**Background**

Builders of bagging lines need a palletizing robot arm with a sack gripper. They place it at the end of a line, where it lifts filled sacks off a roller conveyor and stacks them on pallets. The halls are dusty with cement and feed, and are washed down. The line builder supplies the drive and control cabinet.

**Goals**

- Carry 110 kg at the tool flange, gripper included, at 2,400 mm from the turning axis.
- Handle one 50 kg sack at a time: 400 to 440 mm wide, up to 560 mm long and 130 to 220 mm thick. Sacks stay level throughout.
- At 1.8 m from the turning axis, build from a 150 mm pallet on the floor to a finished height of 1.7 m.
- Turn half a revolution at full reach, fully loaded, in 2 s from rest to rest.
- Keep hold of the sack if power or air fails, even in mid-swing.

**Constraints**

- The pick-up conveyor has 50 mm rollers at 80 mm pitch, and the gaps between them are open at both sides.
- The tool flange follows ISO 9409-1-125-6-M10, so that line builders can fit grippers of their own.
- It is bolted to a concrete floor, and stands within 1,000 x 1,900 mm.
- The complete machine weighs under 1,500 kg, for the fork-lift trucks on site.
- Supply is 400 V three-phase, with a mean draw of 4 kW, and air at 4 to 6 bar.
- The arm is sealed to IP67.
- 400 a year. It is a mid-priced product: cost matters, but a stopped line costs the user more.

## Design

**What the sack and the pallet ask**

The gripper gets 60 kg of the 110 kg, and the sack 50 kg. Full reach loads the shoulder, and a turn at full reach loads the waist and the grip. At 145°/s (2.53 rad/s) and 2.4 m, the sack pulls outward with 50 × 2.53² × 2.4 = 770 N.

**Four axes and a wrist that levels itself**

Sacks only need to move in space and turn about a vertical line. A driven wrist pitch would add a motor and reducer at the far end. Instead, two levelling rods and a triangular link at the elbow keep the tool flange facing down. That leaves four driven axes: waist, lower arm, upper arm and tool.

The arms are 945 and 1,025 mm long, the shoulder stands 260 mm ahead of the waist and the flange 220 mm ahead of the wrist. With the arms 155° apart they span 1,923 mm, so the reach is 1,923 + 260 + 220 = 2,403 mm.

**Where the upper arm's motor goes**

A motor at the elbow is the simple choice. Motor and reducer weigh 69 kg, and there they would add 69 × 9.81 × 0.94 = 640 N m to the shoulder. The lower arm's axis already needs an estimated 2,740 N m of its 3,000 N m rating. So both motors sit at the shoulder, and a 400 mm crank and a parallel rod drive the upper arm's tail.

At 25° or 155° between the arms, the rod's lever shrinks to 400 × sin 25° = 169 mm. Peak torque then puts 7,000 / 0.169 = 41 kN into the rod. That is about 20 MPa in its 44 x 48 mm shank and 25 MPa on average across its eyes. Beyond these angles the lever shrinks quickly, so the controller keeps the arms between 25° and 155°.

**Why it stands on a pedestal**

The tines hang 552 mm below the flange. At 1.8 m out, the arm on a 600 mm pedestal lifts their underside to 1,764 mm. The jaws open sideways, so the last sack on a 1.7 m stack is let go above its neighbours, at about 1,705 mm. On the floor, the same arm would reach only 1,164 mm.

A single column would block the hatch under the base, where the harness is reached. Two welded portals of 127 mm square tube leave it open. Weight and load balance about 0.49 m from the waist at full reach, but the feet end at 0.425 m, so the machine tips over unless it is anchored. Each foot takes four M20 anchors. With the tilting moment doubled for hard stops, a leg carries about 15 kN. The portal beam then sees 15 kN × 0.434 m = 6.5 kN m, or 59 MPa.

**Torque, axis by axis**

| Axis | Needed | Rated / peak | Motor speed |
|---|---|---|---|
| Waist | 4.2 rad/s² on about 1,300 kg m², motor's rotor and gears included | 2,200 / 5,500 N m | 3,290 of 4,000 rpm |
| Lower arm | 2,740 N m held (estimate) | 3,000 / 7,000 N m | 3,390 of 4,000 rpm |
| Upper arm | (110 + 37) kg × 9.81 × 1.025 m = 1,480 N m, about 1,700 with the arm | 3,000 / 7,000 N m | 3,700 of 4,000 rpm |
| Tool | about 7.5 kg m² to turn | 245 / 600 N m | 4,950 of 5,000 rpm |

Three equal 4.5 kW servomotors and one of 1.5 kW drive bought cycloidal reducers of 136, 185, 185 and 74 to 1. The reducers' main bearings carry frame, lower arm, crank and claw. Every motor has a spring-applied brake.

I leave out a balancer. Lifting some 250 kg by 1.5 m every 6 s averages 250 × 9.81 × 1.5 / 6 = 0.6 kW, and two full-speed swings add 1,300 × 2.53² / 6 = 1.4 kW. That leaves half the 4 kW for losses and the other axes.

**A claw that goes between the rollers**

Vacuum cups let go when power fails, and dusty paper leaks. A single fork would have to reach across the whole sack and pull out sideways. Two jaws with eight tines each share the width, so a tine reaches only 190 mm. The 12.7 mm tines stand at 80 mm pitch and have 8.6 mm to spare on each side in a 30 mm gap. Two pads press on the sack from above, and side guides set 350 to 450 mm apart centre it.

In a full-speed swing the sack pushes the outer jaw open with about 770 N × 0.3 m = 230 N m. The 63 mm cylinder acts on a 116 mm arm, so air holds 145 N m at 4 bar and 217 N m at 6 bar. That is not enough alone, so the cylinder has a spring end lock. Its 2,000 N hold 232 N m without air.

**Castings, tube and sheet at 400 a year**

Base, frame, arms, crank and rods are ductile iron sand castings. Patterns pay at this volume, and cores give hollow arms with room for cables. The lower arm is a 152 x 230 mm box with 14 mm walls. Even the full 7,000 N m gives only about 15 MPa of plain bending at its windows, and the shear across them adds an estimated 40 MPa, so stiffness and castable walls set its size. Wrist housing and elbow link are cast in aluminium A356, because they ride far out. Castings need draft, 3 mm of stock on machined faces, and paired bearing seats that can be finished in one holding.

Pivot pins and journals are turned from 42CrMo4 and ground. The pedestal is sawn S235 tube, welded, with its seats milled afterwards. Flat covers are laser-cut, and so are the claw's thick aluminium plates, which are bored where they carry shafts.

**Fifteen lines through a turning waist**

Power, resolver and brake leads, two tool cables and the air hose rise through the waist reducer's 80 mm hollow neck. They lie in a loop in the base, and 1.2 m of loop and neck share the 165° of twist each way. Six lines go on through both arms to the wrist. From there a conduit hangs in a loop to the claw, which limits the tool axis to ±180° although its drive allows ±300°.

**Building it and getting at it**

1. The waist reducer is screwed under the frame and the base under the reducer. The harness is drawn through, and all of it is set on the pedestal on two guide sleeves.
2. Lower arm and crank go in between the frame's cheeks, then the shoulder reducers, covers and motors from outside.
3. The upper arm, the parallel rod, the bench-built wrist and the levelling linkage follow.
4. The claw comes last, on eight M8 screws. A round and a diamond pin bring it back to the same place after service.

Brake and resolver boards hang on a cover at the front of the base. Release buttons for the brakes sit at the back.

**Check against the brief**

Two changes needed before release are not in the model yet: it still has the 2,000 N end locks on the claw and too long a cable duct.

- 110 kg at 2,400 mm: met in reach at 2,403 mm. The torque margin is about 9 % on an estimate, so it is to be recalculated with the castings' weights, and motor heating tested.
- Sack sizes: met for sacks with rounded edges. Over about 175 mm thick, the jaw levers come down beside the sack's long upper edges, and at 440 x 220 mm these must be rounded by some 70 mm. Line builders are yet to confirm that; squarer sacks need reshaped levers. The pads suit 120 to 250 mm. The jaw arms stand 623 mm apart, so a longer full-height sack would foul them.
- Level sacks: met by the linkage, whose rods match the arms at 945 and 1,025 mm.
- Pallet from the first layer to 1.7 m: met, with 1,764 mm under the tines at 1.8 m out. The first layer takes 58° of the lower arm's 85° and 60° of the upper arm's 120°.
- Half turn in 2 s: 1.24 + 0.60 = 1.84 s by calculation, to be tested. A turn in 2 s needs only 1,300 × 3.3 = 4,300 of the 5,500 N m.
- Holding on without air or power: not met yet, at 232 against 230 N m in a steady swing. Braking hard at full speed can raise the 230 to about 280 N m, and then the air trapped behind the claw's non-return valve has to help. This is the thinnest margin in the design, and is to be tested. It is too thin for a sack that could hit someone: before release, each jaw needs an end lock with the twofold hold usual for lifting clamps, 2 × 280 / 0.116 = 4,830 N. That probably takes a larger cylinder, whose room and weight within the claw's 60 kg are to be worked out.
- Rollers and tool flange: met, with 8.6 mm beside each tine and six M10 threads on 125 mm.
- Floor area: missed. The feet take 850 x 1,660 mm, and the base above them is about 960 mm long, from its nose to its sockets. But the cable duct juts 410 mm from the front portal, which makes 1,205 mm against 1,000. It must be cut to 200 mm.
- Mass: met, at about 1,285 of 1,500 kg with the pedestal estimated.
- Supply: 400 V and 4 to 6 bar met; the mean draw is to be tested.
- IP67: to be tested. Snap-on caps would leave the elbow and its link without a seal, so theirs are turned from aluminium, and four M4 screws press each on a rubber gasket. At 1 kN a screw the gasket bears 4,000 / 3,200 = 1.25 MPa, against 0.01 MPa from water 1 m deep. The claw's electrics reach only IP65.
- Cost: not costed. That is due before release, as is the life of bearings and reducers, since a stopped line costs more.

Two more points stay open. An overrun of the waist at full speed bends the stop pin, which is then renewed. The pin is figured for 3.2 kJ, but the swing carries 1,300 × 2.53² / 2 = 4.2 kJ, so its size must be worked out again. Thick spots in the base's nose, the lower arm's hub and the upper arm's side may hold small voids, so the first castings are X-rayed, and the moulds get chills where needed.

design.py (build123d, millimetres) builds the pieces and their assembly, and ends with product, the parts list, where each made piece names the folder of its shop programs. Its other words: bodies: what moves as one, the first standing still; joins: how the copies of a body hold; joints: a tree, each at 0 in the pose drawn; loops: pins that close a linkage; couples: gears, screws, belts and cables; cables: drawn only; order: each copy with the way it comes from, and how far; show: about six seconds of the product at work; stands: false if it is held, hung or bolted down; mounted: what a wall, door or bench holds; carries: the load of its use; yearly: how many are made in a year; spec: the ratings, loads, sizes and flows of such a product; drives: what moves each axis; tools: tool points with their payload. Part 1 of 6:

FILE: design.py
"""Four-axis sack palletizer, 110 kg at 2400 mm, with its claw and pedestal."""

import math
from collections import namedtuple
from functools import cache

from build123d import *


# ---------------------------------------------------------------- axes and pose
PEDESTAL_H = 600
SHOULDER = (260, 742.5)  # forward of the waist axis, above the base's underside
LOWER_L, UPPER_L, CRANK_L = 945, 1025, 400
TOOL_X, TOOL_DROP = 220, 251.5  # tool flange from the wrist pivot
REAR_LEG, FRONT_LEG = (310, 150), (300, 40)  # short sides of the levelling loops: length, degrees from forward
AXIS_1, AXIS_2, AXIS_3, AXIS_4 = 7, 53, -5, -93
RANGE_1, RANGE_2, RANGE_3, RANGE_4 = (-165, 165), (-40, 85), (-20, 120), (-300, 300)
ARM_ANGLES, OVERRUN = (20, 160), 2  # between the arms; degrees past a limit at which a damper is met

# ---------------------------------------------------------------- shop sizes
DRAFT, STOCK, LEAD_IN = 1.5, 3, 0.5
PITCH = {3: 0.5, 4: 0.7, 5: 0.8, 6: 1, 8: 1.25, 10: 1.5, 12: 1.75, 16: 2, 20: 2.5, 24: 3}
CLEAR = {3: 3.4, 4: 4.5, 5: 5.5, 6: 6.6, 8: 9, 10: 11, 12: 13.5, 16: 17.5, 24: 25}
SLIP, WIDE_SLIP, PRESS, CUP_FIT = 0.04, 0.15, 0.04, 0.04  # on the diameter: play of small and large pilots, interference of pins and of bearing cups
GEAR_SLIP, MOTOR_SLIP = 0.03, 0.02  # play of reducer and motor pilots; a cover's two seats are finished in one holding, so they leave a pinion 0.025 off centre
SEAT, PUSH = 0.02, 0.01  # interference of an m6 shaft in a bearing or hub; play of a push fit
GASKET_T, PAD_T, SHEET_T, COVER_T, PANEL_T, BRACKET_T, PLATE_T = 1.5, 1.9, 3.04, 4.76, 6.35, 7.94, 19.05
GASKET_GAP = 0.8 * GASKET_T  # squeezed by a fifth
SHIM = 0.5  # the middle size of the shims that set a bearing's play
PX, NX, PY, NY, PZ, NZ = (1, 0, 0), (-1, 0, 0), (0, 1, 0), (0, -1, 0), (0, 0, 1), (0, 0, -1)
ORIGIN = [(0, 0)]


def polar(r, degrees, about=(0, 0)):
    return (about[0] + r * math.cos(math.radians(degrees)), about[1] + r * math.sin(math.radians(degrees)))


def circle_of(count, pcd, first=0, about=(0, 0)):
    return [polar(pcd / 2, first + 360 * k / count, about) for k in range(count)]


def grid(xs, ys):
    return [(x, y) for x in xs for y in ys]


def moved_by(shift, spots):
    return [(shift[0] + x, shift[1] + y) for x, y in spots]


REAR_PIN, FRONT_PIN = polar(*REAR_LEG), polar(*FRONT_LEG)

# ---------------------------------------------------------------- drives and bearings
# A pinion's hub is a press fit on the motor's shaft, over a DIN 6885 A key. The thread in the shaft's end draws it on, which spares the motor's bearings,
# and then holds it. On 28 the fit alone carries 180 N m, of 51 at peak.
ShaftEnd = namedtuple("ShaftEnd", "d length key thread hub screw_seat")  # lengths from the mounting face
Motor = namedtuple("Motor", "flange flange_t pilot pcd screw length shaft end o_ring")
BIG_MOTOR = Motor(180, 17, 114.3, 200, 12, 236, 35, ShaftEnd(28, 32, (8, 7, 25), 8, 46, 49), 128)
WRIST_MOTOR = Motor(130, 13, 110, 145, 8, 174, 25, ShaftEnd(19, 20, (6, 6, 14), 6, 34, 37), 116)
# z runs from the output face toward the motor
Reducer = namedtuple("Reducer", "body flange flange_from flange_to case_top length carrier spigot crank_r spur pcd screws screw o_ring")
WAIST_GEAR = Reducer(370, 428, 40, 65, 108, 104, 300, 140, 105, 95, 404, 16, 12, 377)
SHOULDER_GEAR = Reducer(284, 325, 70, 88, 88, 92, 220, 100, 63, 103.5, 304, 16, 12, 277)  # first stage: module 1.5, 15 and 69 teeth
WRIST_GEAR = Reducer(140, 200, 14, 44, 58, 58, 114, 63, 34, 44, 184, 12, 8, 150)
SPIGOT_H, SPUR_T, RING_PINS, CRANK_ANGLES, PILLAR_ANGLES = 5, 9, 40, (90, 210, 330), (30, 150, 270)
WAIST_BORE, WAIST_NECK, WAIST_NECK_TOP = 80, 90, 168  # the carrier's hollow neck runs through the discs and walls the oil off from the cable way
WAIST_DISC_BORE = WAIST_NECK + 6  # the discs orbit round the neck
CENTRE_GEAR_D, CENTRE_GEAR_Z = 320, (116, 143)
WAIST_OUT_HOLES = circle_of(12, 200, 15)
PILLAR_SCREWS = [(70, 0), (91, -10), (91, 10)]  # radius, degrees from the pillar's middle
SHOULDER_OUT_HOLES = [polar(r, a + b) for a in PILLAR_ANGLES for r, b in PILLAR_SCREWS]  # nine M16 hold 11700 N m on a degreased face and 7800 on an oily one
CARRIER_SINK_D, CARRIER_SEAT = 26, 75  # their heads pass the spur gears' tips by 1.5 and lie sunk, 2 under the gears
CARRIER_O_RING, NECK_O_RING = 202, 282  # round these screws, which come out of the oil; in the waist carrier's face, against water
WRIST_OUT_HOLES = circle_of(6, 100, 15)
WAIST_DOWEL, SHOULDER_DOWEL, WRIST_DOWEL = polar(128, 30), polar(85, 300), polar(50, 45)
DIAMOND_LAND, DIAMOND_WAIST = 0.1, 0.7  # of a diamond pin's head, as shares of its diameter: it clocks a part, and lets its hole lie 0.15 nearer to the pilot or farther
DIAMOND_FIT = 0.02  # its ground p6 shank in a reamed H7 hole
DRAIN_R, DRAIN_ANGLE, DRAIN_D, DRAIN_O_RING, SUMP_Z = 128, 150, 8, 12, 18  # the waist's oil leaves just above its seal, through carrier and base
GREASE_IN, GREASE_OUT, GREASE_WAY_D = (345, 65), (229.5, 25), 5  # axis 4, beside the spur gears and under the discs: degrees, z
Bearing = namedtuple("Bearing", "bore outside width")
ELBOW_BEARING, LINK_BEARING, WRIST_BEARING = Bearing(60, 95, 23), Bearing(50, 80, 20), Bearing(40, 68, 19)  # 32012, 32010, 32008
DRIVE_BEARING, ROD_BEARING = Bearing(40, 80, 23), Bearing(30, 62, 20)  # 22208, 22206
JAW_BEARING, CENTRE_BEARING = Bearing(25, 52, 15), Bearing(90, 115, 13)  # 6205, 61818
SUPPORT_BEARING, SUPPORT_RACE = Bearing(60, 95, 18), 69.5  # NU1012 C4 between lower arm and crank: it floats, and with the pilots' play it takes up hub seats 0.1 out of line
ELBOW_CLIP, DRIVE_CLIP, TIP_CLIP, ROD_CLIP, CLIP_PLAY = (98.5, 3), (83.5, 2.5), (71, 2.5), (65, 2), 0.15  # DIN 472: groove diameter, clip thickness

# ---------------------------------------------------------------- pedestal
TUBE, TIE_TUBE, DUCT_TUBE, TUBE_WALL = 127, 101.6, 63.5, 6.35
PORTAL_X, BEAM_HALF, KNEE_DROP = 295, 500, 200
TOP_T, TOP_BLANK_T = 29.5, 31.75  # the seats are milled after welding
TOP_CHAMFER = 1  # on the flame-cut edges
BEAM_Z = PEDESTAL_H - TOP_T - TUBE / 2
LEG_Y, LEG_TOP = BEAM_HALF + KNEE_DROP, BEAM_Z - KNEE_DROP
CROSS_L, CROSS_Y, TIE_DOWN = 2 * PORTAL_X - TUBE, 285, 138
DUCT_L, DUCT_Y = 410, 420
FOOT_W, ANCHOR_D, ANCHORS = 260, 22, grid((-100, 100), (-100, 100))  # for M20 floor anchors
VENT_D = 6

# ---------------------------------------------------------------- base: z from its underside
BASE_HALF, BASE_CORNER, BASE_WALL = 360, 66, 14
BASE_PARTING, BASE_FOOT, BASE_TOP, BASE_SEAT, NECK_D, NECK_FLOOR = 4, 26, 168, 235, 386, 200
BASE_PAD_D, BASE_PADS = 156, grid((-266, 266), (-266, 266))
BASE_BOLTS = [polar(400, a + b) for a in (45, 135, 225, 315) for b in (-7.5, 7.5)]  # 8 x M24 on 800
GUIDE_SLEEVES, GUIDE_D, GUIDE_L, BOLT_SEAT = BASE_BOLTS[::4], 36, 12, 22
BASE_BOLT_L = 50  # 24 in the top plate, 5.5 short of the tubes under it
HATCH_D, HATCH_COVER_D, HATCH_Z, HATCH_SCREWS = 320, 372, 10, circle_of(8, 350, 22.5)
SLEEVE_SCREWS, SLEEVE_FLANGE = circle_of(3, 104, 0), (120, 4)
BASE_EARTH = (-130, 0)
NECK_HOLES_Z, KEY_NOTCH_Z, KEY_NOTCHES = 219, 177, circle_of(WAIST_GEAR.screws, 436, 180)[1:]  # room for a key under the waist reducer's screws
# The harness hangs from the frame through the waist and lies in a loop in the base: 1.2 m are free to twist, by 135 degrees a metre
LOOP_REACH, LOOP_Z, LOOP_BEND, BUNDLE_D, BASE_CLAMP = 190, 70, 80, 70, (-205, 80)
CLAMP_REACH, CLAMP_T, CLAMP_W, CLAMP_CAP, CLAMP_INSERTS = 45, 22, 92, 13, (-38, 38)  # of a harness clamp
CLAMP_LUG, CLAMP_LUG_HOLES = -56, (-4, 30)  # the base's clamp is screwed to a post inside, so that no hole pierces the floor
CLAMP_POST = (BASE_CLAMP[0] + CLAMP_T / 2, BASE_CLAMP[1] + CLAMP_LUG)
REAR_X, REAR_Z, REAR_PLATE, REAR_WINDOW = -400, 104, (236, 136), (190, 96)
REAR_SCREWS = grid((-108, 0, 108), (-58, 58))
POWER_AT, POWER_CUT, POWER_SCREWS = (-36, 22), (82, 35), grid((-87.5, 15.5), (6, 38))  # Han 16B panel cut-out, holes 103 x 32
SIGNAL_AT, AIR_AT, EARTH_AT = [(42, 24), (76, 24)], (80, -26), (59, 1)
GUARD_AT, GUARD_SIZE, GUARD_WELLS, GUARD_SCREWS = (-18, -26), (168, 34), grid((-60, -30, 0, 30, 60), (0,)), grid((-78, 78), (0,))
GUARD_T, GUARD_WELL_D = 12.7, 25
BUTTONS_AT = moved_by(GUARD_AT, GUARD_WELLS)  # brakes 1 to 4, and the enabling button that must be held with them
NOSE_X, NOSE_HALF, NOSE_MID, NOSE_SLOPE = 524, 138, (436, 0, 120), 22
NOSE_COVER, NOSE_WINDOW, NOSE_SCREWS = (150, 236), (104, 188), grid((-65, 65), (-108, 0, 108))
BRAKE_BOARD, BRAKE_BOARD_Y, BRAKE_HOLES = (84, 64), 54, grid((-37, 37), (-27, 27))
RESOLVER_BOARD, RESOLVER_BOARD_Y, RESOLVER_HOLES = (84, 100), -36, grid((-37, 37), (-45, 45))
STANDOFF_D, STANDOFF_H, STANDOFF_THREAD, BOARD_T = 5, 10, 6, 1.6  # stud-welded inside the service cover, which stays unpierced
BRAKE_ROWS = (18, 6, -6, -18)
BRAKE_PLUGS, BUTTON_PLUGS, SUPPLY_PLUG = grid((-27,), BRAKE_ROWS), [*grid((10,), BRAKE_ROWS), (20, -19)], (28, 0)
# A buffer on the stop pin takes a slow overrun of axis 1. At full speed (3.2 kJ) the soft pin bends, by about 47 degrees, and is renewed: its boss then bears 180 MPa.
STOP_R, STOP_D, STOP_OUT, STOP_SOCKET, STOP_BOSS_D = 258, 36, 64, 84, 88
STOP_L, STOP_COLLAR, STOP_BUFFER_D, STOP_CORE_D = STOP_OUT + STOP_SOCKET, (42, 4), 50, STOP_D - 2 * STOCK
STOP_HALF, STOP_TOP, STOP_FLUTES = 37, 258, (-286, -270)  # the block on the base, met at 166.5 degrees

# ---------------------------------------------------------------- links: X forward or along the link, Y up, Z along the pivots, to the robot's right
FRAME_SEAT, RING_D, RING_TOP, DECK_D, DECK_TOP = BASE_SEAT + WAIST_GEAR.flange_to, 464, 352, 412, 403
WAIST_MOTOR_AT, WAIST_MOTOR_SEAT = polar(200, -119), 425  # (X, Z)
CHEEK_IN, CHEEK_OUT, HUB_FACE = 148, 186, 120
CHEEK_SEAT = HUB_FACE + SHOULDER_GEAR.flange_from
LIFT_EYE, CHEEK_WINDOW, FRONT_WINDOW, MOTOR_PAD_D = (437, 857), (242, 480, 166, 72), (468, 0, 120, 44, 90), 240
COVER_D, COVER_RIM, COVER_FLOOR, COVER_PLATEAU, COVER_SEAT, COVER_SCREW_SEAT = 344, 118, 110, 126, 142, 108
COVER_PLUGS, WAIST_FILLER = circle_of(2, 240, 90), (-130, 75)  # inlet and outlet of a shoulder gear room; the waist's inlet
ENTRY_D, ENTRY_T, ENTRY_SEAT, ENTRY_SCREWS, NECK_SEAL = 150, 18, 408, circle_of(4, 132, 45), Bearing(WAIST_NECK, 110, 12)  # the gland that roofs the waist's cable way
LOOM_SPOTS, LOOM_LINES = [(9, 21), (23, 0), (9, -21)], [(13, -5, 0), (7, 7, -4), (5, 5, 6)]  # in the gland, axes 1 to 3: power, resolver and brake (diameter, x, y)
BAND_LINES = [(10, -12, 26.5), (7, -20, 17.5), (5, -12, 11), (8, -20, 4), (8, -12, -4.5), (10, -20, -14)]  # the same for axis 4, two tool cables and the air hose
ENTRY_HOLES = [(d, x + u, y + v) for x, y in LOOM_SPOTS for d, u, v in LOOM_LINES] + BAND_LINES
ENTRY_INSERT_D = 76  # its slit rubber insert, which the two halves close round
BAND_Z, BAND_SLOT = -6, (53, 10)  # six lines side by side, from the waist to the wrist
DECK_CLAMP, DECK_CLAMP_H, DECK_BAND, DECK_CLAMP_HOLES = (215, DECK_TOP - 2), 50, 440, grid((0,), (-36, 36))
LOWER_WALL, UPPER_WALL = 14, 9
FORK_IN, FORK_FACE, FORK_FROM, FORK_R, ELBOW_FACE, ELBOW_SHOULDER = 84, 122, 715, 70, 78, 44
JOURNAL_D, JOURNAL_END, LONG_JOURNAL_END, JOURNAL_POCKET = 72, 138, 215, 26
LINK_IN, LINK_OUT, LINK_FRONT_FACE, LINK_SEAL_D, LINK_RECESS = 147, 208, 163, 60, 6
LINK_CUP = LINK_OUT - LINK_RECESS - LINK_BEARING.width  # the link's cups stand back to back on one circlip, in one bore
LINK_CONE = LINK_CUP - DRIVE_CLIP[1] - LINK_BEARING.width
ELBOW_CAP_D, ELBOW_CAP_H, ELBOW_CAP_ROOM, ELBOW_CAP_SCREWS = 114, 23, (94, 19), circle_of(4, 104, 45)  # one cap on the fork's left side, one on the link
EYE_D, EYE_W, ROD_GAP, ROD_PIN_D, ROD_PIN_DEPTH, ROD_SHOULDER, ROD_CAP_D = 94, 42, 3, 40, 34, 11, 72
ROD_PIN_FLOOR = 10  # a screw through it draws the pin down in its seat
WRIST_LUG_FACE = LINK_FRONT_FACE - EYE_W - 2 * ROD_GAP
DRIVE_EYE_D, DRIVE_EYE_HALF, CLEVIS_IN, CLEVIS_FACE, DRIVE_PIN_D, DRIVE_FLANGE = 110, 28, 32, 62, 50, (76, 6)
DRIVE_PIN_SCREWS = circle_of(3, 63, 90)
CRANK_IN, LOWER_HUB_IN = 68, 60
TIP_FACE, TIP_SHOULDER, EAR_IN, EAR_OUT, EAR_FLOOR, WRIST_JOURNAL_D, WRIST_CAP_D = 64, 35, 70, 108, 92, 50, 90
WRIST_JOURNAL_SCREWS, WRIST_FLANGE = circle_of(4, 69, 45), (82, 7)
DISC_D, DISC_T = 176, 22
TOOL_PCD, TOOL_PILOT, TOOL_RECESS, TOOL_STEP = 125, 160, 80, 8  # ISO 9409-1-125-6-M10: pilot 160 h8, recess 80 H7
TOOL_HOLES, TOOL_DOWEL = circle_of(6, TOOL_PCD, 30), polar(TOOL_PCD / 2, 0)
WRIST_OUT = DISC_T - TOOL_DROP
WRIST_COVER_T, WRIST_COVER_D, WRIST_COVER_FLOOR, WRIST_COVER_SEAT = 10, 166, 70, 96
WRIST_SEAT = WRIST_OUT + WRIST_GEAR.flange_to + WRIST_COVER_T
POST_X, POST_Z, POST_FROM, POST_TO, POST_TUBE, POST_SCREWS = 268, 97, 72, 486, (50.8, 38.1, 3.175), (92, 140)
STAY_Y, STAY_D, STAY_L, CONDUIT_D, HOLDER_REACH = 466, 12.7, 230, 36, 34
OUTLET_AT, OUTLET_SCREWS, OUTLET_PORTS, OUTLET_EXITS = (296, 104), grid((286, 301), (80, 122)), (0, 24, -24), (-12, 12)
POST_WAY_IN, POST_WAY_OUT, POST_WAY_D = 175, 262, 22  # the claw's lines rise inside the post, clear of the upper rod's sweep
DAMPER_D, DAMPER_H, ARM_DAMPER = 60, 36, (345, 36, 48)  # this one meets the crank when the arms are folded
CAM_REACH, CAM_DROP, CAM_IN, CAM_Z = 142, 106, 80, 108  # a stop cam on each shoulder hub comes down on a damper
CAM_SEAT = SHOULDER[1] - CAM_DROP - DAMPER_H
SHELF_DAMPERS = [(SHOULDER[0] - CAM_REACH, CAM_SEAT, -CAM_Z), (SHOULDER[0] + CAM_REACH, CAM_SEAT, CAM_Z), (95, 521, 100)]  # axis 2 back, axis 3 down and up
WALL_DAMPERS = [(412, 572, z) for z in (-60, 12)]  # axis 2 forward
TAIL_SLOPE, TAIL_STOP, FORK_DAMPERS = 180 - ARM_ANGLES[1] - OVERRUN / 2, (-190, -4), (-38, 38)  # the upper arm's tail meets two when the arms are stretched
# Zero datums. Axes 1 and 4: a two-pin gauge enters two radial holes, one above the other. Axes 2 and 3: a pin passes through the left cheek into the link.
WAIST_DATUM, WAIST_DATUM_Y, WAIST_DATUM_D = 90 + 180 / WAIST_GEAR.screws, 326, 16
ARM_DATUM, CRANK_DATUM, DATUM_D, WRIST_DATUM_D = (70, 185), (-172, -88), 12, 6  # from the shoulder

# ---------------------------------------------------------------- claw: from the tool flange, x across the sack, y along it
HUB_D, HUB_H, CLAW_TURN = 160, 46, 90  # turned on the flange so that its conduit hangs in front when axis 4 is at zero
BEAM_W, BEAM_H, BEAM_L, SLOT_PITCH, SLOT_LIP = 80, 120, 580, 40, 4.5
BEAM_TOP = -HUB_H - PLATE_T
BEAM_MID = BEAM_TOP - BEAM_H / 2
# Hub and adapter plate stay on the flange, on pilots and one dowel. The claw comes off under them at eight screws, and goes back on a round dowel, a diamond pin and nuts that are locked in their slots.
HUB_PILOT, ADAPTER_Y, NUT_HOLES, SLOT_DEPTH = (60, 6), 132, (-12, 12), 12.5
ADAPTER_NUTS, ADAPTER_DOWELS = grid((-20, 20), (-ADAPTER_Y, ADAPTER_Y)), grid((0,), (-ADAPTER_Y, ADAPTER_Y))
BEAM_CORES, ADAPTER_SCREWS = grid((-20, 20), (-40, 40)), [(x, y + step) for x, y in ADAPTER_NUTS for step in NUT_HOLES]
JAW_PIVOT, JAW_OPEN, JAW_SHAFT_D, JAW_TUBE = (121, -210), 37, JAW_BEARING.bore - SLIP, (25.4, 4.76)
ARM_GAP, SPACER_T, COLLAR_T = 2.5, 2, 12
ARM_IN = BEAM_L / 2 + PLATE_T + ARM_GAP
# a closed jaw, from its pivot: X outward, Y up
TIE_ANGLE, LEVER_ARM, LEVER_T = -49, (128, -42), 15.88
LEVER_PIN, TIE_AT, BAR_AT, LEVER_HUB_D = polar(*LEVER_ARM), polar(185, TIE_ANGLE), (134, -236), 50
BAR_W, TIE_D, BAR_SCREWS = 38.1, 25.4, [(-10, 9), (10, -9)]
TINE_D, TINE_DROP, TINE_REACH, TINE_BEND, TINE_PITCH, TINES, TINE_IN = 12.7, 100, 190, 32, 80, 8, 17
TINE_SPOTS = [TINE_PITCH * (k - (TINES - 1) / 2) for k in range(TINES)]
GUIDE_LEN, GUIDE_H, GUIDE_IN, GUIDE_FOOT, GUIDE_TRAVEL, GUIDE_SCREWS = 580, 108, 54, 92, 50, (-240, 0, 240)  # set 350 to 450 apart
# A 50 kg sack, swung at full speed and reach, asks 230 N m of the outer jaw, and about 280 when it is braked hard. Closed, the cylinder is at the end of its stroke on an arm of 116:
# air holds 145 N m at 4 bar and 217 at 6, and its spring end lock (2000 N) 232 more, with or without air. That is too little: before release the lock needs 4830 N.
RAM_Y, TRUNNION, RAM_STROKE, RAM_GAP = -160, (270, BEAM_MID), 80, 94.5
RAM_BORE, RAM_W, RAM_BODY, RAM_TIES, RAM_NOSE, RAM_ROD_D, RAM_ROD_OUT = 63, 75, 121, 56.5, (45, 28), 20, 37  # ISO 15552: bore, E, L8, TG, B x L2, rod, WH
TRUNNION_D, TRUNNION_L, TRUNNION_FLANGE, TRUNNION_T = 20, 20, (86, 90), 24  # front trunnion flange MT5
CLEVIS_W, CLEVIS_L, CLEVIS_PIN_D = 32, 64, 16  # ISO 8140, M16x1.5
BRACKET_H, BRACKET_FOOT, BRACKET_BEND, BRACKET_SCREWS = 116, 56, 12, grid((44,), (-SLOT_PITCH, SLOT_PITCH))
PAD_X, PAD_W, PAD_L, PAD_LIP, PAD_Z, PAD_STROKE = 76, 70, 440, 20, -288, 130  # for sacks 120 to 250 high
PRESS_BODY, PRESS_TOP, PRESS_SCREW_Y, PAD_SCREWS = (42, 110, 180), -70, 22, (-22, 22)
BOX_SIZE, BOX_Z, BOX_SCREWS = (132, 188, 72), -150, grid((-52, 52), (-125, -205))
VALVE_X, VALVE_Z, VALVE_SIZE, VALVE_SCREWS = 118, -112, (56, 76, 30), [(-14, -12), (14, 12)]
STRAP_SCREWS, HOLDER_AT, RING_ABOVE = [(66, -78), (66, -100)], (14, 32), 68  # the conduit is free to bend from its one holder up; the ring above it rides on the conduit
JAW_PIN = polar(LEVER_ARM[0], LEVER_ARM[1] + JAW_OPEN, JAW_PIVOT)
RAM_REACH = math.dist(TRUNNION, JAW_PIN)
RAM_LEAN = math.degrees(math.atan2(TRUNNION[0] - JAW_PIN[0], TRUNNION[1] - JAW_PIN[1]))


# ================================================================ features
def belt(circles):
    """The face inside a belt laid anticlockwise round circles (x, y, r); a negative r is a hollow."""
    runs = []
    for (x0, y0, r0), (x1, y1, r1) in zip(circles, circles[1:] + circles[:1]):
        heading = math.degrees(math.atan2(y1 - y0, x1 - x0) - math.asin((r1 - r0) / math.hypot(x1 - x0, y1 - y0)))
        runs.append((polar(r0, heading - 90, (x0, y0)), polar(r1, heading - 90, (x1, y1)), heading))
    edges = []
    for (x, y, r), before, after in zip(circles, runs[-1:] + runs, runs):
        turn = (after[2] - before[2]) % 360 - 360 * (r < 0)
        if r:
            edges.append(Edge.make_three_point_arc(before[1], polar(r, before[2] + turn / 2 - 90, (x, y)), after[0]))
        edges.append(Edge.make_line(after[0], after[1]))
    return Face(Wire(edges))


def disc(d, at=(0, 0)):
    return Face(Wire.make_circle(d / 2)).moved(Location(at))


def oblong(x0, y0, x1, y1, r):
    return belt([(x0 + r, y0 + r, r), (x1 - r, y0 + r, r), (x1 - r, y1 - r, r), (x0 + r, y1 - r, r)])


def panel(size, r):
    return oblong(-size[0] / 2, -size[1] / 2, size[0] / 2, size[1] / 2, r)


def slot(x, y, length, width, angle=0):
    return belt([(*polar(way * (length - width) / 2, angle, (x, y)), width / 2) for way in (-1, 1)])


def drafted(face, parting, *ends, edge=0, draft=DRAFT):
    """A sketch drawn from the parting to one end or two, with draft, and with its far edges rounded."""
    halves = []
    for end in ends:
        height = abs(end - parting)
        half = Solid.extrude(face, (0, 0, height))
        walls = [f for f in half.faces() if abs(f.normal_at().Z) < 0.5]
        half = half.draft(walls, Plane.XY, draft)
        if edge:
            half = half.fillet(edge, half.faces().sort_by(Axis.Z)[-1].edges())
        halves.append((half if end > parting else half.mirror(Plane.XY)).moved(Location((0, 0, parting))))
    return halves[0].fuse(halves[1]) if len(halves) > 1 else halves[0]


def box_section(x, y0, y1, z0, z1, r, parting):
    """A rounded box across X whose sides lean in from the parting."""
    lean = math.tan(math.radians(DRAFT))
    corner = lambda y, way, z: (y + way * (r * math.hypot(1, lean) + abs(z - parting) * lean), z, r)
    face = belt([(y0, parting, 0), corner(y0, 1, z0 + r), corner(y1, -1, z0 + r), (y1, parting, 0), corner(y1, -1, z1 - r), corner(y0, 1, z1 - r)])
    return face.outer_wire().moved(Plane.YZ.offset(x).location)


def limb(rows, parting=0, step=40):
    """A smooth loft along X through rows (x, y0, y1, z0, z1, corner radius), on curves that never overshoot them."""
    rates = [[(v - u) / (b[0] - a[0]) for u, v in zip(a, b)] for a, b in zip(rows, rows[1:])]
    slopes = [rates[0], *([2 * p * q / (p + q) if p * q > 0 else 0 for p, q in zip(a, b)] for a, b in zip(rates, rates[1:])), rates[-1]]
    count, sections = round((rows[-1][0] - rows[0][0]) / step), []
    for i in range(count + 1):
        x = rows[0][0] + (rows[-1][0] - rows[0][0]) * i / count
        k = max(j for j in range(len(rows) - 1) if rows[j][0] <= x)
        h = rows[k + 1][0] - rows[k][0]
        t = (x - rows[k][0]) / h
        row = [(1 + 2 * t) * (1 - t) ** 2 * a + t * (1 - t) ** 2 * h * p + t * t * (3 - 2 * t) * b + t * t * (t - 1) * h * q
               for a, b, p, q in zip(rows[k], rows[k + 1], slopes[k], slopes[k + 1])]
        sections.append(box_section(*row, parting))
    return Solid.make_loft(sections)


def spin(profile, mode=Mode.ADD):
    """Revolves a profile of (diameter, z) about Z."""
    revolve(Face(Wire.make_polygon([(d / 2, 0, z) for d, z in profile])), Axis.Z, mode=mode)


def prism(face, z0, z1, mode=Mode.ADD):
    extrude(face.moved(Location((0, 0, z0))), amount=z1 - z0, dir=PZ, mode=mode)


def rounds(d, z0, z1, spots=ORIGIN, mode=Mode.ADD):
    with Locations(*[(x, y, (z0 + z1) / 2) for x, y in spots]):
        Cylinder(d / 2, abs(z1 - z0), mode=mode)


def holes(d, z0, z1, spots=ORIGIN):
    rounds(d, z0, z1, spots, Mode.SUBTRACT)


def peg(d, length, start, way):
    return Solid.make_cylinder(d / 2, length, seat(start, way))


def regular(sides, across_flats):
    return Face(Wire.make_polygon(circle_of(sides, across_flats / math.cos(math.pi / sides), 180 / sides)))


def seat(point, way):
    """The plane of a finished face at a point; way leads out of the metal."""
    normal = Vector(way).normalized()
    across = Vector(PY if abs(normal.X) > 0.99 else PX)
    return Plane(point, x_dir=across - normal * across.dot(normal), z_dir=normal)


def at_z(z, spots=ORIGIN):
    return [(x, y, z) for x, y in spots]


def at_y(y, spots=ORIGIN):
    return [(x, y, z) for x, z in spots]


def radial(d, degrees, z):
    """Way and spot of a hole in the side of a round about Z."""
    return (*polar(1, degrees), 0), [(*polar(d / 2, degrees), z)]


def radial_upright(d, degrees, y, x=0):
    """The same on a round about a link's Y."""
    return at_y(0, [polar(1, -degrees)])[0], at_y(y, [polar(d / 2, -degrees, (x, 0))])


def on(plane, spots=ORIGIN):
    return [tuple(plane.from_local_coords(spot)) for spot in spots]


# A machined feature. Its spots lie on the finished face.
#   face: a round face, flat: an oblong one (d is its two sides), stub: where a sprue stood; depth is the stock above it
#   bore: a fitting seat with a lead-in; recess: a plain round pocket; groove: for a circlip, depth wide
#   drill, ream, tap: depth is the full diameter's; rough: the hole that is there before
Cut = namedtuple("Cut", "kind way spots d depth rough pitch", defaults=(STOCK, 0, 0))


def tap_drill(cut):
    """Diameter and depth of the hole under a thread."""
    pitch = cut.pitch or PITCH[cut.d]
    return round(cut.d - pitch + 0.01, 1), cut.depth + math.ceil(2 * pitch)


def reamer_drill(cut):
    """Diameter and depth of the hole that is drilled for a reamer."""
    return cut.d - (0.2 if cut.d < 13 else 0.5), cut.depth


def cutter(cut):
    """The room that a feature clears."""
    if cut.kind == "flat":
        return Solid.extrude(panel(cut.d, 9.5), (0, 0, cut.depth + 1))
    r, deep = cut.d / 2, -cut.depth
    point = lambda radius, z: [(radius, z), (0, z - 0.6 * radius)]
    if cut.kind == "face":
        profile = [(0, 1 - deep), (r, 1 - deep), (r, 0), (0, 0)]
    elif cut.kind == "bore":
        profile = [(0, 0), (r + LEAD_IN, 0), (r, -LEAD_IN), (r, deep), (0, deep)]
    elif cut.kind == "ream":
        profile = [(0, 0), (r, 0), (r, deep), *point(reamer_drill(cut)[0] / 2, deep)]
    elif cut.kind == "tap":
        core, drilled = tap_drill(cut)
        profile = [(0, 0), (r, 0), (r, deep), (core / 2, deep), *point(core / 2, -drilled)]
    elif cut.kind == "drill":
        profile = [(0, 0), (r, 0), *point(r, deep)]
    else:
        profile = [(0, 0), (r, 0), (r, deep), (0, deep)]
    return Solid.revolve(Face(Wire.make_polygon([(x, 0, z) for x, z in profile])), 360, Axis.Z)


def machine(cuts):
    for cut in cuts.values():
        tool = cutter(cut)
        add([tool.moved(seat(spot, cut.way).location) for spot in cut.spots], mode=Mode.SUBTRACT, clean=False)


def heads(cut, lift=0):
    """Where the screws, pins or plugs of a feature sit."""
    return [seat(spot, cut.way).location * Pos(0, 0, lift) for spot in cut.spots]


SIDES = (("right", 1, PZ), ("left", -1, NZ))


# ================================================================ castings
# Each has a skin (its outside, with machining stock), cores (its hollows, with their prints) and cuts.
REAR_FACE = Plane((REAR_X, 0, REAR_Z), x_dir=NY, z_dir=NX)
NOSE_FACE = Plane(Pos(NOSE_MID) * Rot(0, NOSE_SLOPE, 0))
NOSE_WAY = tuple(NOSE_FACE.z_dir)


def base_plan(inset):
    """Four flat panels with a bay for the bolts at each corner."""
    quarter = [(326, -164, 30 - inset), (326, 164, 30 - inset), (252, 252, -34 - inset)]
    return belt([(*polar(math.hypot(x, y), math.degrees(math.atan2(y, x)) + turn), r) for turn in (0, 90, 180, 270) for x, y, r in quarter])


def base_nose(inset, floor):
    with BuildPart() as nose:
        add(drafted(oblong(290, inset - NOSE_HALF, NOSE_X - inset, NOSE_HALF - inset, 14), floor, BASE_TOP - 4 - inset, draft=3))
        split(bisect_by=NOSE_FACE.offset(STOCK - inset), keep=Keep.BOTTOM)
    return nose.part


@cache
def base_skin():
    edge, cut = BASE_HALF - 20, BASE_HALF - BASE_CORNER - 8
    with BuildPart() as skin:
        add(drafted(belt([(x, y, 20) for x, y in ((edge, -cut), (edge, cut), (cut, edge), (-cut, edge), (-edge, cut), (-edge, -cut), (-cut, -edge), (cut, -edge))]), BASE_PARTING, BASE_FOOT, edge=4))
        add(drafted(base_plan(0), BASE_PARTING, BASE_TOP, edge=10, draft=6))
        with BuildSketch(Plane.XZ):  # the flare up to the neck
            with BuildLine():
                Polyline((NECK_D / 2, 205), (NECK_D / 2 - 1, BASE_SEAT + STOCK), (0, BASE_SEAT + STOCK), (0, BASE_TOP - 5), (290, BASE_TOP - 5), (215, 180))
                RadiusArc((215, 180), (NECK_D / 2, 205), 28)
            make_face()
        revolve(axis=Axis.Z)
        add(drafted(oblong(REAR_X - 5.5, -142, -200, 142, 14), BASE_PARTING, 188, edge=8, draft=1))  # connector housing
        add(drafted(oblong(-302, -STOP_HALF, -220, STOP_HALF, 8), BASE_TOP, STOP_TOP, edge=4))  # stop block
        add([drafted(disc(13, spot), STOP_TOP + 1, 194) for spot in grid(STOP_FLUTES, (-STOP_HALF - 1, STOP_HALF + 1))], mode=Mode.SUBTRACT)
        add(base_nose(0, BASE_PARTING))
        add([drafted(disc(BASE_PAD_D, pad), BASE_PARTING, -STOCK, draft=10) for pad in BASE_PADS])
    return skin.part


@cache
def base_core():
    with BuildPart() as core:
        add(drafted(base_plan(BASE_WALL + 2), BASE_FOOT, BASE_TOP - BASE_WALL - 2, draft=5.5))
        spin([(0, 140), (420, 140), (420, 152), (346, 176), (336, NECK_FLOOR - STOCK), (72, NECK_FLOOR - STOCK), (70, BASE_SEAT + 30), (0, BASE_SEAT + 30)])
        add(drafted(disc(HATCH_D), BASE_PARTING, -40, BASE_FOOT + 2))
        add(base_nose(BASE_WALL + 8, BASE_FOOT))
        add(drafted(panel((NOSE_WINDOW[0] * NOSE_FACE.z_dir.Z, NOSE_WINDOW[1]), 10).moved(Location((NOSE_MID[0], 0))), 60, 175, draft=1))
        extrude(REAR_FACE.offset(20) * panel(REAR_WINDOW, 10), amount=-130)
        add(drafted(oblong(REAR_X - 60, -110, REAR_X - 2, 110, 6), BASE_PARTING, 165, draft=1).cut(base_skin()))
        prism(oblong(0, -12, 26, 12, 3).moved(Location(CLAMP_POST)), BASE_FOOT - 1, LOOP_Z + CLAMP_LUG_HOLES[1] + 12, Mode.SUBTRACT)
    return core.part


BASE_CUTS = {
    "foot pads": Cut("face", NZ, at_z(0, BASE_PADS), BASE_PAD_D + 6),
    "guide sleeve seats": Cut("bore", NZ, at_z(0, GUIDE_SLEEVES), GUIDE_D, GUIDE_L / 2 + 1),
    "hatch seat": Cut("recess", NZ, at_z(BASE_PARTING), HATCH_COVER_D + 4, HATCH_Z - BASE_PARTING, HATCH_D - 4),
    "hatch screws": Cut("tap", NZ, at_z(HATCH_Z, HATCH_SCREWS), 6, 10),
    "reducer face": Cut("face", PZ, at_z(BASE_SEAT), NECK_D + 4, rough=66),
    "reducer pilot": Cut("bore", PZ, at_z(BASE_SEAT), WAIST_GEAR.spigot, SPIGOT_H + 10, 66),
    "cable way": Cut("recess", PZ, at_z(BASE_SEAT - SPIGOT_H - 10), WAIST_BORE, 25, 66),
    "sleeve screws": Cut("tap", PZ, at_z(BASE_SEAT - SPIGOT_H - 10, SLEEVE_SCREWS), 5, 10),
    "screw seats": Cut("face", NZ, at_z(NECK_FLOOR, [*WAIST_OUT_HOLES, BASE_EARTH]), 28),
    "clamp screws": Cut("tap", NX, [(*CLAMP_POST, LOOP_Z + z) for z in CLAMP_LUG_HOLES], 6, 16),
    "earth screw": Cut("tap", NZ, at_z(NECK_FLOOR, [BASE_EARTH]), 6, 14),
    "carrier screws": Cut("drill", PZ, at_z(BASE_SEAT, WAIST_OUT_HOLES), CLEAR[16], 36),
    "carrier dowel": Cut("ream", PZ, at_z(BASE_SEAT, [WAIST_DOWEL]), 16, 18),
    "drain": Cut("drill", PZ, at_z(BASE_SEAT, [polar(DRAIN_R, DRAIN_ANGLE)]), DRAIN_D, BASE_SEAT - NECK_HOLES_Z),
    "drain plug": Cut("tap", *radial(NECK_D, DRAIN_ANGLE, NECK_HOLES_Z), 16, 14, pitch=1.5),
    "drain gallery": Cut("drill", *radial(NECK_D, DRAIN_ANGLE, NECK_HOLES_Z), DRAIN_D + 2, NECK_D / 2 - DRAIN_R + 5),
    "datum": Cut("ream", *radial(NECK_D, WAIST_DATUM, NECK_HOLES_Z), WAIST_DATUM_D, 16),
    "key notches": Cut("face", PZ, at_z(KEY_NOTCH_Z, KEY_NOTCHES), 38, 14),
    **{f"{name} centre mark": Cut("drill", (0, -side, 0), [(0, -side * BASE_HALF, 12)], 6, 6) for name, side, _ in SIDES},
    "bolt seats": Cut("face", PZ, at_z(BOLT_SEAT, BASE_BOLTS), 48, BASE_FOOT - BOLT_SEAT),
    "bolt holes": Cut("drill", NZ, at_z(0, BASE_BOLTS), CLEAR[24], BASE_FOOT + 1),
    "connector face": Cut("flat", NX, on(REAR_FACE), (300, 214), 6),
    "connector screws": Cut("tap", NX, on(REAR_FACE, REAR_SCREWS), 6, 14),
    "cover face": Cut("flat", NOSE_WAY, on(NOSE_FACE, [(8, 0)]), (190, 290), 6),
    "cover screws": Cut("tap", NOSE_WAY, on(NOSE_FACE, NOSE_SCREWS), 6, 10),
}


def casting(skin, core, cuts):
    with BuildPart() as piece:
        add(skin)
        if core:
            add(core, mode=Mode.SUBTRACT)
        machine(cuts)
    return piece.part


def make_base():
    return casting(base_skin(), base_core(), BASE_CUTS)


LUG, DATUMS = polar(*REAR_LEG, SHOULDER), moved_by(SHOULDER, [ARM_DATUM, CRANK_DATUM])
UPRIGHT = Rot(-90, 0, 0)  # turns Z to a link's Y


def upright_round(d, y0, y1, x=0):
    """A round about Y whose end faces fall away from the parting."""
    fall = d / 2 * math.tan(math.radians(1))
    with BuildPart() as body:
        add(peg(d, y1 - y0 + 2 * fall + 2, (x, y0 - fall - 1, 0), PY))
        add(drafted(oblong(x - d, y0 - fall, x + d, y1 + fall, 0), 0, -d / 2 - 1, d / 2 + 1, draft=1), mode=Mode.INTERSECT)
    return body.part


@cache
def frame_skin():
    front = [(368, 420, 32), (405, 640, 46), (*LIFT_EYE, 42)]
    right = belt([(50, 408, 20), *front, (*SHOULDER, 201), (70, 909, 40), (*LUG, 47), (-290, 660, -312)])
    left = belt([(80, 408, 20), *front, (390, 935, -22), (*DATUMS[0], 24), (*SHOULDER, 198)])
    x, z = WAIST_MOTOR_AT
    with BuildPart() as skin:
        add(upright_round(RING_D, FRAME_SEAT - 1.8, RING_TOP - 2))
        add(upright_round(DECK_D, RING_TOP - 20, DECK_TOP))
        add(upright_round(ENTRY_D + 2, DECK_TOP - 5, ENTRY_SEAT + STOCK))
        add(upright_round(STOP_BOSS_D, FRAME_SEAT - STOCK, RING_TOP + 10, STOP_R))
        add(drafted(belt([(70, 356, 12), (358, 356, 14), (378, 392, 12), (70, 392, 12)]), 0, 6 - CHEEK_OUT, CHEEK_OUT - 6, edge=6, draft=1))  # deck
        add(drafted(belt([(366, 392, 8), (384, 392, 8), (438, 568, 9), (386, 568, 9), (380, 520, -14)]), 0, -CHEEK_IN - 8, CHEEK_IN + 8, draft=1))  # front wall
        add(drafted(oblong(x - 96, 338, x + 96, WAIST_MOTOR_SEAT + STOCK + 3, 10), z + 94, z - 94, edge=5, draft=1) & peg(MOTOR_PAD_D, 120, (x, 330, z), PY))  # motor pad
        for side, outline in ((1, right), (-1, left)):
            add(drafted(outline, side * CHEEK_IN, side * CHEEK_OUT, edge=10))
            add(drafted(disc(COVER_D + 16, SHOULDER), side * (CHEEK_OUT - 5), side * (CHEEK_SEAT + STOCK), draft=10))
            add(drafted(belt([(*SHOULDER, COVER_D / 2 + 4), (*LIFT_EYE, 31)]), side * (CHEEK_OUT - 2), side * (CHEEK_OUT + 3), draft=15))  # raised web to the lifting eye
            add(drafted(oblong(204, 356, 350, 376, 5), side * (CHEEK_OUT - 5), side * (CHEEK_OUT - 12), draft=10), mode=Mode.SUBTRACT)  # recess in the deck's edge
        add(drafted(disc(78, LUG), CHEEK_OUT - 12, LINK_OUT + STOCK, draft=3))
        for x, y, z in SHELF_DAMPERS:  # the core forms these shelves flat
            prism(oblong(x - 34, y - 30, x + 34, y, 4), *sorted((math.copysign(CHEEK_IN, z), z - math.copysign(DAMPER_D / 2 + 1, z))))
    return skin.part


def frame_prints():
    """All that the cores fill, with the metal that stands in it."""
    with BuildPart() as prints:
        add(drafted(oblong(-270, 250, 520, 990, 30), 0, -CHEEK_IN, CHEEK_IN))
        add(drafted(oblong(WAIST_MOTOR_AT[0] - 70, 400, WAIST_MOTOR_AT[0] + 70, 480, 12), 0, WAIST_MOTOR_AT[1] - 60))
        add(drafted(oblong(-150, 256, 150, 320, 12), 0, -186, 186))
    return prints.part


@cache
def frame_core():
    with BuildPart() as core:
        add(peg(WAIST_GEAR.body - 2 * STOCK, 62, (0, FRAME_SEAT - 20, 0), PY))  # gear room
        add(peg(CENTRE_GEAR_D + 16, 50, (0, 332, 0), PY))
        add(peg(WAIST_NECK + 8, 55, (0, 370, 0), PY))
        add(peg(100, 90, (WAIST_MOTOR_AT[0], 353, WAIST_MOTOR_AT[1]), PY))
        for _, side, _ in SIDES:
            add(drafted(disc(SHOULDER_GEAR.body - 2 * STOCK, SHOULDER), side * (CHEEK_IN - 2), side * (CHEEK_SEAT + 20)))
            add(drafted(slot(*CHEEK_WINDOW), side * (CHEEK_IN - 2), side * (CHEEK_OUT + 20)))
            add(drafted(disc(38, LIFT_EYE), side * (CHEEK_IN - 2), side * (CHEEK_OUT + 20)))
        extrude(Plane.YZ.offset(345) * slot(*FRONT_WINDOW), amount=95, dir=PX)
        add(upright_round(STOP_CORE_D, FRAME_SEAT - STOP_SOCKET, FRAME_SEAT + STOP_SOCKET - STOCK, STOP_R))
        add(drafted(disc(28, LUG), CHEEK_IN - 2, LINK_OUT - ROD_PIN_DEPTH - ROD_PIN_FLOOR, draft=5))  # pocket for the rod pin's screw
    return core.part


def case_holes(gear, about=(0, 0)):
    return circle_of(gear.screws, gear.pcd, 0, about)


def motor_holes(motor, about=(0, 0)):
    return circle_of(4, motor.pcd, 45, about)


def rod_pin_cuts(name, spot, face, side, stock=0):
    """The seat of a levelling rod's pin and the screw behind it; stock is what is milled off under the screw's head."""
    floor = face - side * ROD_PIN_DEPTH
    cuts = {f"{name} pin seat": Cut("bore", (0, 0, side), at_z(face, [spot]), ROD_PIN_D, ROD_PIN_DEPTH),
            f"{name} pin screw": Cut("drill", (0, 0, side), at_z(floor, [spot]), CLEAR[10], ROD_PIN_FLOOR + 1)}
    if stock:
        cuts[f"{name} screw seat"] = Cut("face", (0, 0, -side), at_z(floor - side * ROD_PIN_FLOOR, [spot]), 24, stock)
    return cuts


NECK_SEAL_TOP = DECK_TOP - 2
FRAME_CUTS = {
    "waist face": Cut("face", NY, at_y(FRAME_SEAT), RING_D + 6, 6, WAIST_GEAR.body - 10),
    "stop pin face": Cut("face", NY, at_y(FRAME_SEAT, [(STOP_R, 0)]), STOP_BOSS_D + 8, 8),
    "waist seat": Cut("bore", NY, at_y(FRAME_SEAT), WAIST_GEAR.body, 45, CENTRE_GEAR_D + 12),
    "stop pin seat": Cut("bore", NY, at_y(FRAME_SEAT, [(STOP_R, 0)]), STOP_D, STOP_SOCKET),
    "waist screws": Cut("tap", NY, at_y(FRAME_SEAT, case_holes(WAIST_GEAR)), 12, 24),
    "motor face": Cut("flat", PY, at_y(WAIST_MOTOR_SEAT, [WAIST_MOTOR_AT]), (200, 200), 6),
    "motor pilot": Cut("bore", PY, at_y(WAIST_MOTOR_SEAT, [WAIST_MOTOR_AT]), BIG_MOTOR.pilot, 8, 96),
    "motor screws": Cut("tap", PY, at_y(WAIST_MOTOR_SEAT, motor_holes(BIG_MOTOR, WAIST_MOTOR_AT)), 12, 22),
    "plug and screw seats": Cut("face", PY, at_y(DECK_TOP - 3, [WAIST_FILLER, (STOP_R, 0)]), 30, 7),
    "oil plugs": Cut("tap", PY, at_y(DECK_TOP - 3, [WAIST_FILLER]), 16, 22, pitch=1.5),
    "clamp face": Cut("flat", PY, [(*DECK_CLAMP, BAND_Z)], (40, 104), 6),
    "clamp screws": Cut("tap", PY, [(*DECK_CLAMP, BAND_Z + z) for _, z in DECK_CLAMP_HOLES], 6, 13),
    "stop pin screw": Cut("drill", PY, at_y(DECK_TOP - 3, [(STOP_R, 0)]), CLEAR[10], DECK_TOP - FRAME_SEAT - STOP_SOCKET),
    "damper seats": Cut("face", PY, WALL_DAMPERS, DAMPER_D + 4, 5),
    "damper screws": Cut("tap", PY, WALL_DAMPERS + SHELF_DAMPERS, 10, 14),
    "gland face": Cut("face", PY, at_y(ENTRY_SEAT), ENTRY_D + 6, 5, WAIST_NECK),
    "seal seat": Cut("bore", PY, at_y(ENTRY_SEAT), NECK_SEAL.outside, ENTRY_SEAT - NECK_SEAL_TOP + NECK_SEAL.width, WAIST_NECK),
    "gland screws": Cut("tap", PY, at_y(ENTRY_SEAT, ENTRY_SCREWS), 5, 10),
    "lug face": Cut("face", PZ, at_z(LINK_OUT, [LUG]), 84),
    **rod_pin_cuts("rod", LUG, LINK_OUT, 1),
    "waist datum": Cut("ream", *radial_upright(RING_D, WAIST_DATUM, WAIST_DATUM_Y), WAIST_DATUM_D, 16),
    "shoulder datums": Cut("ream", NZ, at_z(-CHEEK_OUT, DATUMS), DATUM_D, CHEEK_OUT - CHEEK_IN + 2),
    "equipment hole": Cut("tap", NZ, [(350, 550, -CHEEK_OUT)], 10, 20),
}

for name, side, way in SIDES:
    FRAME_CUTS |= {
        f"{name} cheek face": Cut("face", way, at_z(side * CHEEK_SEAT, [SHOULDER]), COVER_D + 20, rough=SHOULDER_GEAR.body - 12),
        f"{name} reducer seat": Cut("bore", way, at_z(side * CHEEK_SEAT, [SHOULDER]), SHOULDER_GEAR.body, CHEEK_SEAT - CHEEK_IN + 1, SHOULDER_GEAR.body - 12),
        f"{name} reducer screws": Cut("tap", way, at_z(side * CHEEK_SEAT, case_holes(SHOULDER_GEAR, SHOULDER)), 12, 26),
    }


def make_frame():
    return casting(frame_skin(), frame_core(), FRAME_CUTS)


COVER_EDGE = SHOULDER_GEAR.flange_from + 2


@cache
def gear_cover_skin():
    with BuildPart() as skin:
        add(drafted(disc(COVER_D), COVER_EDGE - STOCK, COVER_RIM, edge=5))
        add(drafted(disc(280), COVER_RIM - 2, COVER_PLATEAU + 2, draft=15))
        add(drafted(panel((BIG_MOTOR.flange + 8,) * 2, 24), COVER_PLATEAU, COVER_SEAT + STOCK, draft=5))
    return skin.part


@cache
def gear_cover_core():
    with BuildPart() as core:
        spin([(0, 40), (315, 40), (319, COVER_EDGE - STOCK), (318, SHOULDER_GEAR.flange_to - STOCK), (266, SHOULDER_GEAR.flange_to - STOCK), (264, COVER_FLOOR - 5),
              (254, COVER_FLOOR), (108, COVER_FLOOR), (105, COVER_SEAT + 20), (0, COVER_SEAT + 20)])
    return core.part


GEAR_COVER_CUTS = {
    "motor face": Cut("flat", PZ, at_z(COVER_SEAT), (196, 196)),
    "motor pilot": Cut("bore", PZ, at_z(COVER_SEAT), BIG_MOTOR.pilot, COVER_SEAT - COVER_FLOOR + 1, 102),
    "plug seats": Cut("face", PZ, at_z(COVER_PLATEAU, COVER_PLUGS), 28),
    "screw seats": Cut("recess", PZ, at_z(COVER_RIM, case_holes(SHOULDER_GEAR)), 20, COVER_RIM - COVER_SCREW_SEAT),
    "screw holes": Cut("drill", PZ, at_z(COVER_SCREW_SEAT, case_holes(SHOULDER_GEAR)), CLEAR[12], 21),
    "motor screws": Cut("tap", PZ, at_z(COVER_SEAT, motor_holes(BIG_MOTOR)), 12, 21),
    "oil plugs": Cut("tap", PZ, at_z(COVER_PLATEAU, COVER_PLUGS), 16, 20, pitch=1.5),
    "rim": Cut("face", NZ, at_z(COVER_EDGE), COVER_D + 6, rough=310),
    "reducer seat": Cut("bore", NZ, at_z(COVER_EDGE), SHOULDER_GEAR.flange, SHOULDER_GEAR.flange_to - COVER_EDGE, 260),
}


def make_gear_cover():
    return casting(gear_cover_skin(), gear_cover_core(), GEAR_COVER_CUTS)


# x, front, back, left side, right side, corner radius
LOWER_ROWS = [(0, -128, 84, -114, 50, 24), (120, -137, 54, -115, 54, 24), (220, -132, 37, -115, 80, 24), (330, -127, 29, -115, 112, 24), (480, -124, 28, -115, 115, 24),
              (630, -115, 33, -115, 115, 24), (740, -101, 41, -115, 115, 22), (850, -83, 56, -115, 115, 16), (LOWER_L, -67, 66, -115, 115, 12)]
LOWER_ROOM = [(20, -104, 56, -72, 20.5, 14), (100, -118, 41, -74, 30, 14), (140, -120, 35, -92, 39, 14), (220, -118, 23, -98, 64, 14),
              *[(x, y0 + LOWER_WALL, y1 - LOWER_WALL, z0 + LOWER_WALL, z1 - LOWER_WALL, 14) for x, y0, y1, z0, z1, _ in LOWER_ROWS[3:6]], (740, -84, 24, -88, 88, 14)]
LOWER_HUB, LOWER_HUB_D = (0, -12), 244
CLAMP_PADS = [(300, -52), (380, -52)]
LOWER_CLAMP, UPPER_CLAMP = (485, 12.9), (800, -8)
LOWER_CLAMP_SCREWS, UPPER_CLAMP_SCREWS = ([(x, y, z) for z in CLAMP_INSERTS] for x, y in ((LOWER_CLAMP[0], 33), (UPPER_CLAMP[0], -20)))
HUB_BACK, SUPPORT_SHOULDER, SUPPORT_FLOOR = 80, 26, 22  # the hub is cut back for the parallel rod; the support bearing's seat is blind
TAIL_AT = Pos(LOWER_L, 0) * Rot(0, 0, -TAIL_SLOPE) * Pos(TAIL_STOP[0], TAIL_STOP[1] - DAMPER_H)  # the seat of the dampers in the fork
TAIL_WAY, TAIL_SPOTS = (*polar(1, 90 - TAIL_SLOPE), 0), [tuple((TAIL_AT * Pos(0, 0, z)).position) for z in FORK_DAMPERS]


def stop_cam(side, turn):
    """The cam of the left or right hub; its flank lies level on its damper when the link is turned so far."""
    outline = belt([(0, 0, CAM_DROP - 8), (side * (CAM_REACH - 50), 20 - CAM_DROP, 20), (side * (CAM_REACH + 16), 20 - CAM_DROP, 20)][::side])
    return drafted(outline.rotate(Axis.Z, -turn), side * CAM_IN, side * (HUB_FACE - 2))


@cache
def lower_arm_skin():
    with BuildPart() as skin:
        add(limb(LOWER_ROWS))
        add(drafted(disc(LOWER_HUB_D, LOWER_HUB), 0, -HUB_FACE - STOCK, LOWER_HUB_IN + STOCK))
        add(drafted(disc(2 * FORK_R + 6, (LOWER_L, 0)), 0, 3 - FORK_FACE, FORK_FACE - 3, edge=3))
        add(drafted(disc(122, (LOWER_L, 0)), 0, -FORK_FACE - STOCK, FORK_FACE + STOCK))
        add(drafted(oblong(ARM_DAMPER[0] - 42, 18, ARM_DAMPER[0] + 42, ARM_DAMPER[1] + 5, 6), 0, -20, ARM_DAMPER[2] + 36))  # damper pad
        add(drafted(oblong(465, 18, 535, 36, 6), 0, -84, 84))  # pad for the harness clamp
        add(stop_cam(-1, 90 - RANGE_2[0] + OVERRUN))
        add([drafted(slot(x, y, 56, 30, 90), -108, -121, draft=10) for x, y in CLAMP_PADS])
        add(drafted(disc(88), LOWER_HUB_IN + STOCK, SUPPORT_FLOOR, draft=3), mode=Mode.SUBTRACT)
    return skin.part


def lower_arm_prints():
    return drafted(oblong(-125, 20, 135, 230, 20), 0, -CAM_IN, CLEVIS_IN)


@cache
def lower_arm_core():
    bridge = drafted(TAIL_AT * oblong(-70, -24, DAMPER_D / 2 + 2, STOCK + 1, 4), 0, -FORK_FACE, FORK_FACE, draft=1)
    with BuildPart() as core:
        add(limb(LOWER_ROOM))
        add(drafted(disc(LOWER_HUB_D - 36, LOWER_HUB), 0, -74, 22, edge=10))
        prism(oblong(-120, HUB_BACK - LOWER_WALL, 120, 120, 0), -HUB_FACE, HUB_FACE, Mode.SUBTRACT)
        holes(110, SUPPORT_FLOOR - 12, LOWER_HUB_IN)  # wall behind the support bearing
        add(drafted(oblong(-110, HUB_BACK, 110, 150, 10), 0, -CLEVIS_IN, CLEVIS_IN))
        add(drafted(oblong(-170, -92, -60, -20, 14), 0, -36, 21, edge=6))  # harness entry
        add(drafted(belt([(461, -69, 18), (638, -54, 18), (636, -23, 18), (460, -34, 18)]), 0, -140, 140))  # windows
        add(drafted(oblong(FORK_FROM, -150, LOWER_L + 110, 110, 20), 0, -FORK_IN, FORK_IN, edge=14).cut(bridge))
        add(drafted(disc(JOURNAL_D - 4, (LOWER_L, 0)), 0, -FORK_FACE - 25, FORK_FACE + 25, draft=1))
    return core.part


ARM_DATUM_SPOT, EAR_SCREW = [(ARM_DATUM[1], -ARM_DATUM[0], -113)], [(895, -70, 99)]
LOWER_ARM_CUTS = {
    "reducer face": Cut("face", NZ, at_z(-HUB_FACE, [LOWER_HUB]), LOWER_HUB_D + 2),
    "reducer pilot": Cut("bore", NZ, at_z(-HUB_FACE), SHOULDER_GEAR.spigot, SPIGOT_H + 1),
    "reducer screws": Cut("tap", NZ, at_z(-HUB_FACE, SHOULDER_OUT_HOLES), 16, 32),
    "reducer dowel": Cut("ream", NZ, [(-SHOULDER_DOWEL[0], SHOULDER_DOWEL[1], -HUB_FACE)], 16, 18),
    "hub face": Cut("face", PZ, at_z(LOWER_HUB_IN, [LOWER_HUB]), LOWER_HUB_D + 2, rough=74),
    "support bearing seat": Cut("bore", PZ, at_z(LOWER_HUB_IN), SUPPORT_BEARING.outside - CUP_FIT, LOWER_HUB_IN - SUPPORT_SHOULDER, 74),
    "datum face": Cut("face", NZ, ARM_DATUM_SPOT, 28),
    "datum": Cut("ream", NZ, ARM_DATUM_SPOT, DATUM_D, 12),
    "clamp pads": Cut("face", NZ, at_z(-118, CLAMP_PADS), 60),
    "clamp screws": Cut("tap", NZ, at_z(-118, [(x, y + step) for x, y in CLAMP_PADS for step in (-13, 13)]), 6, 9),
    "damper face": Cut("flat", PY, [(*ARM_DAMPER[:2], ARM_DAMPER[2] - 16)], (94, 116), 5),
    "damper screw": Cut("tap", PY, [ARM_DAMPER], 10, 13),
    "harness screw seats": Cut("face", PY, LOWER_CLAMP_SCREWS, 24),
    "harness screws": Cut("drill", PY, LOWER_CLAMP_SCREWS, CLEAR[6], 21),
    "blanking screw seat": Cut("face", NY, EAR_SCREW, 24, 6),
    "blanking screw": Cut("tap", NY, EAR_SCREW, 8, 13),
    "fork damper seats": Cut("face", TAIL_WAY, TAIL_SPOTS, DAMPER_D + 4, 5),
    "fork damper screws": Cut("tap", TAIL_WAY, TAIL_SPOTS, 10, 13),
}
for name, side, way in SIDES:
    LOWER_ARM_CUTS |= {
        f"{name} fork face": Cut("face", way, [(LOWER_L, 0, side * FORK_FACE)], 124, rough=60),
        f"{name} journal seat": Cut("bore", way, [(LOWER_L, 0, side * FORK_FACE)], JOURNAL_D, FORK_FACE - FORK_IN + 1, 60),
    }
LOWER_ARM_CUTS["elbow cap screws"] = Cut("tap", NZ, at_z(-FORK_FACE, moved_by((LOWER_L, 0), ELBOW_CAP_SCREWS)), 4, 12)


def make_lower_arm():
    return casting(lower_arm_skin(), lower_arm_core(), LOWER_ARM_CUTS)


CRANK_PIN, CRANK_HUB_D = (-CRANK_L, 0), 232


@cache
def crank_skin():
    with BuildPart() as skin:
        add(drafted(belt([(*CRANK_PIN, 55), (-170, -92, 34), (-178, -36, 20)]), 0, -CRANK_IN, CRANK_IN, edge=6))  # fork
        add(drafted(belt([(0, 0, CRANK_HUB_D / 2 - 4), (-170, 52, -60), (-232, -20, 20), (-232, -84, 20), (-150, -98, 30)]), CRANK_IN + 2, HUB_FACE - 5, edge=8))  # web
        add(drafted(belt([(-176, -38, 14), (-230, -24, 14), (-230, -82, 14), (-166, -98, 18)]), CRANK_IN - 10, CRANK_IN + 10))
        add(drafted(disc(CRANK_HUB_D), CRANK_IN - STOCK, HUB_FACE + STOCK))
        add(stop_cam(1, -RANGE_3[1] - OVERRUN))
    return skin.part


def crank_prints():
    return drafted(oblong(-290, -160, 150, 230, 20), 0, -20, CAM_IN)


@cache
def crank_core():
    with BuildPart() as core:
        add(drafted(oblong(-CRANK_L - 90, -150, -196, 90, 20), 0, -CLEVIS_IN, CLEVIS_IN, edge=10))
        add(drafted(disc(DRIVE_PIN_D - 5, CRANK_PIN), 0, -CRANK_IN - 20, CRANK_IN + 20, draft=1))
    return core.part
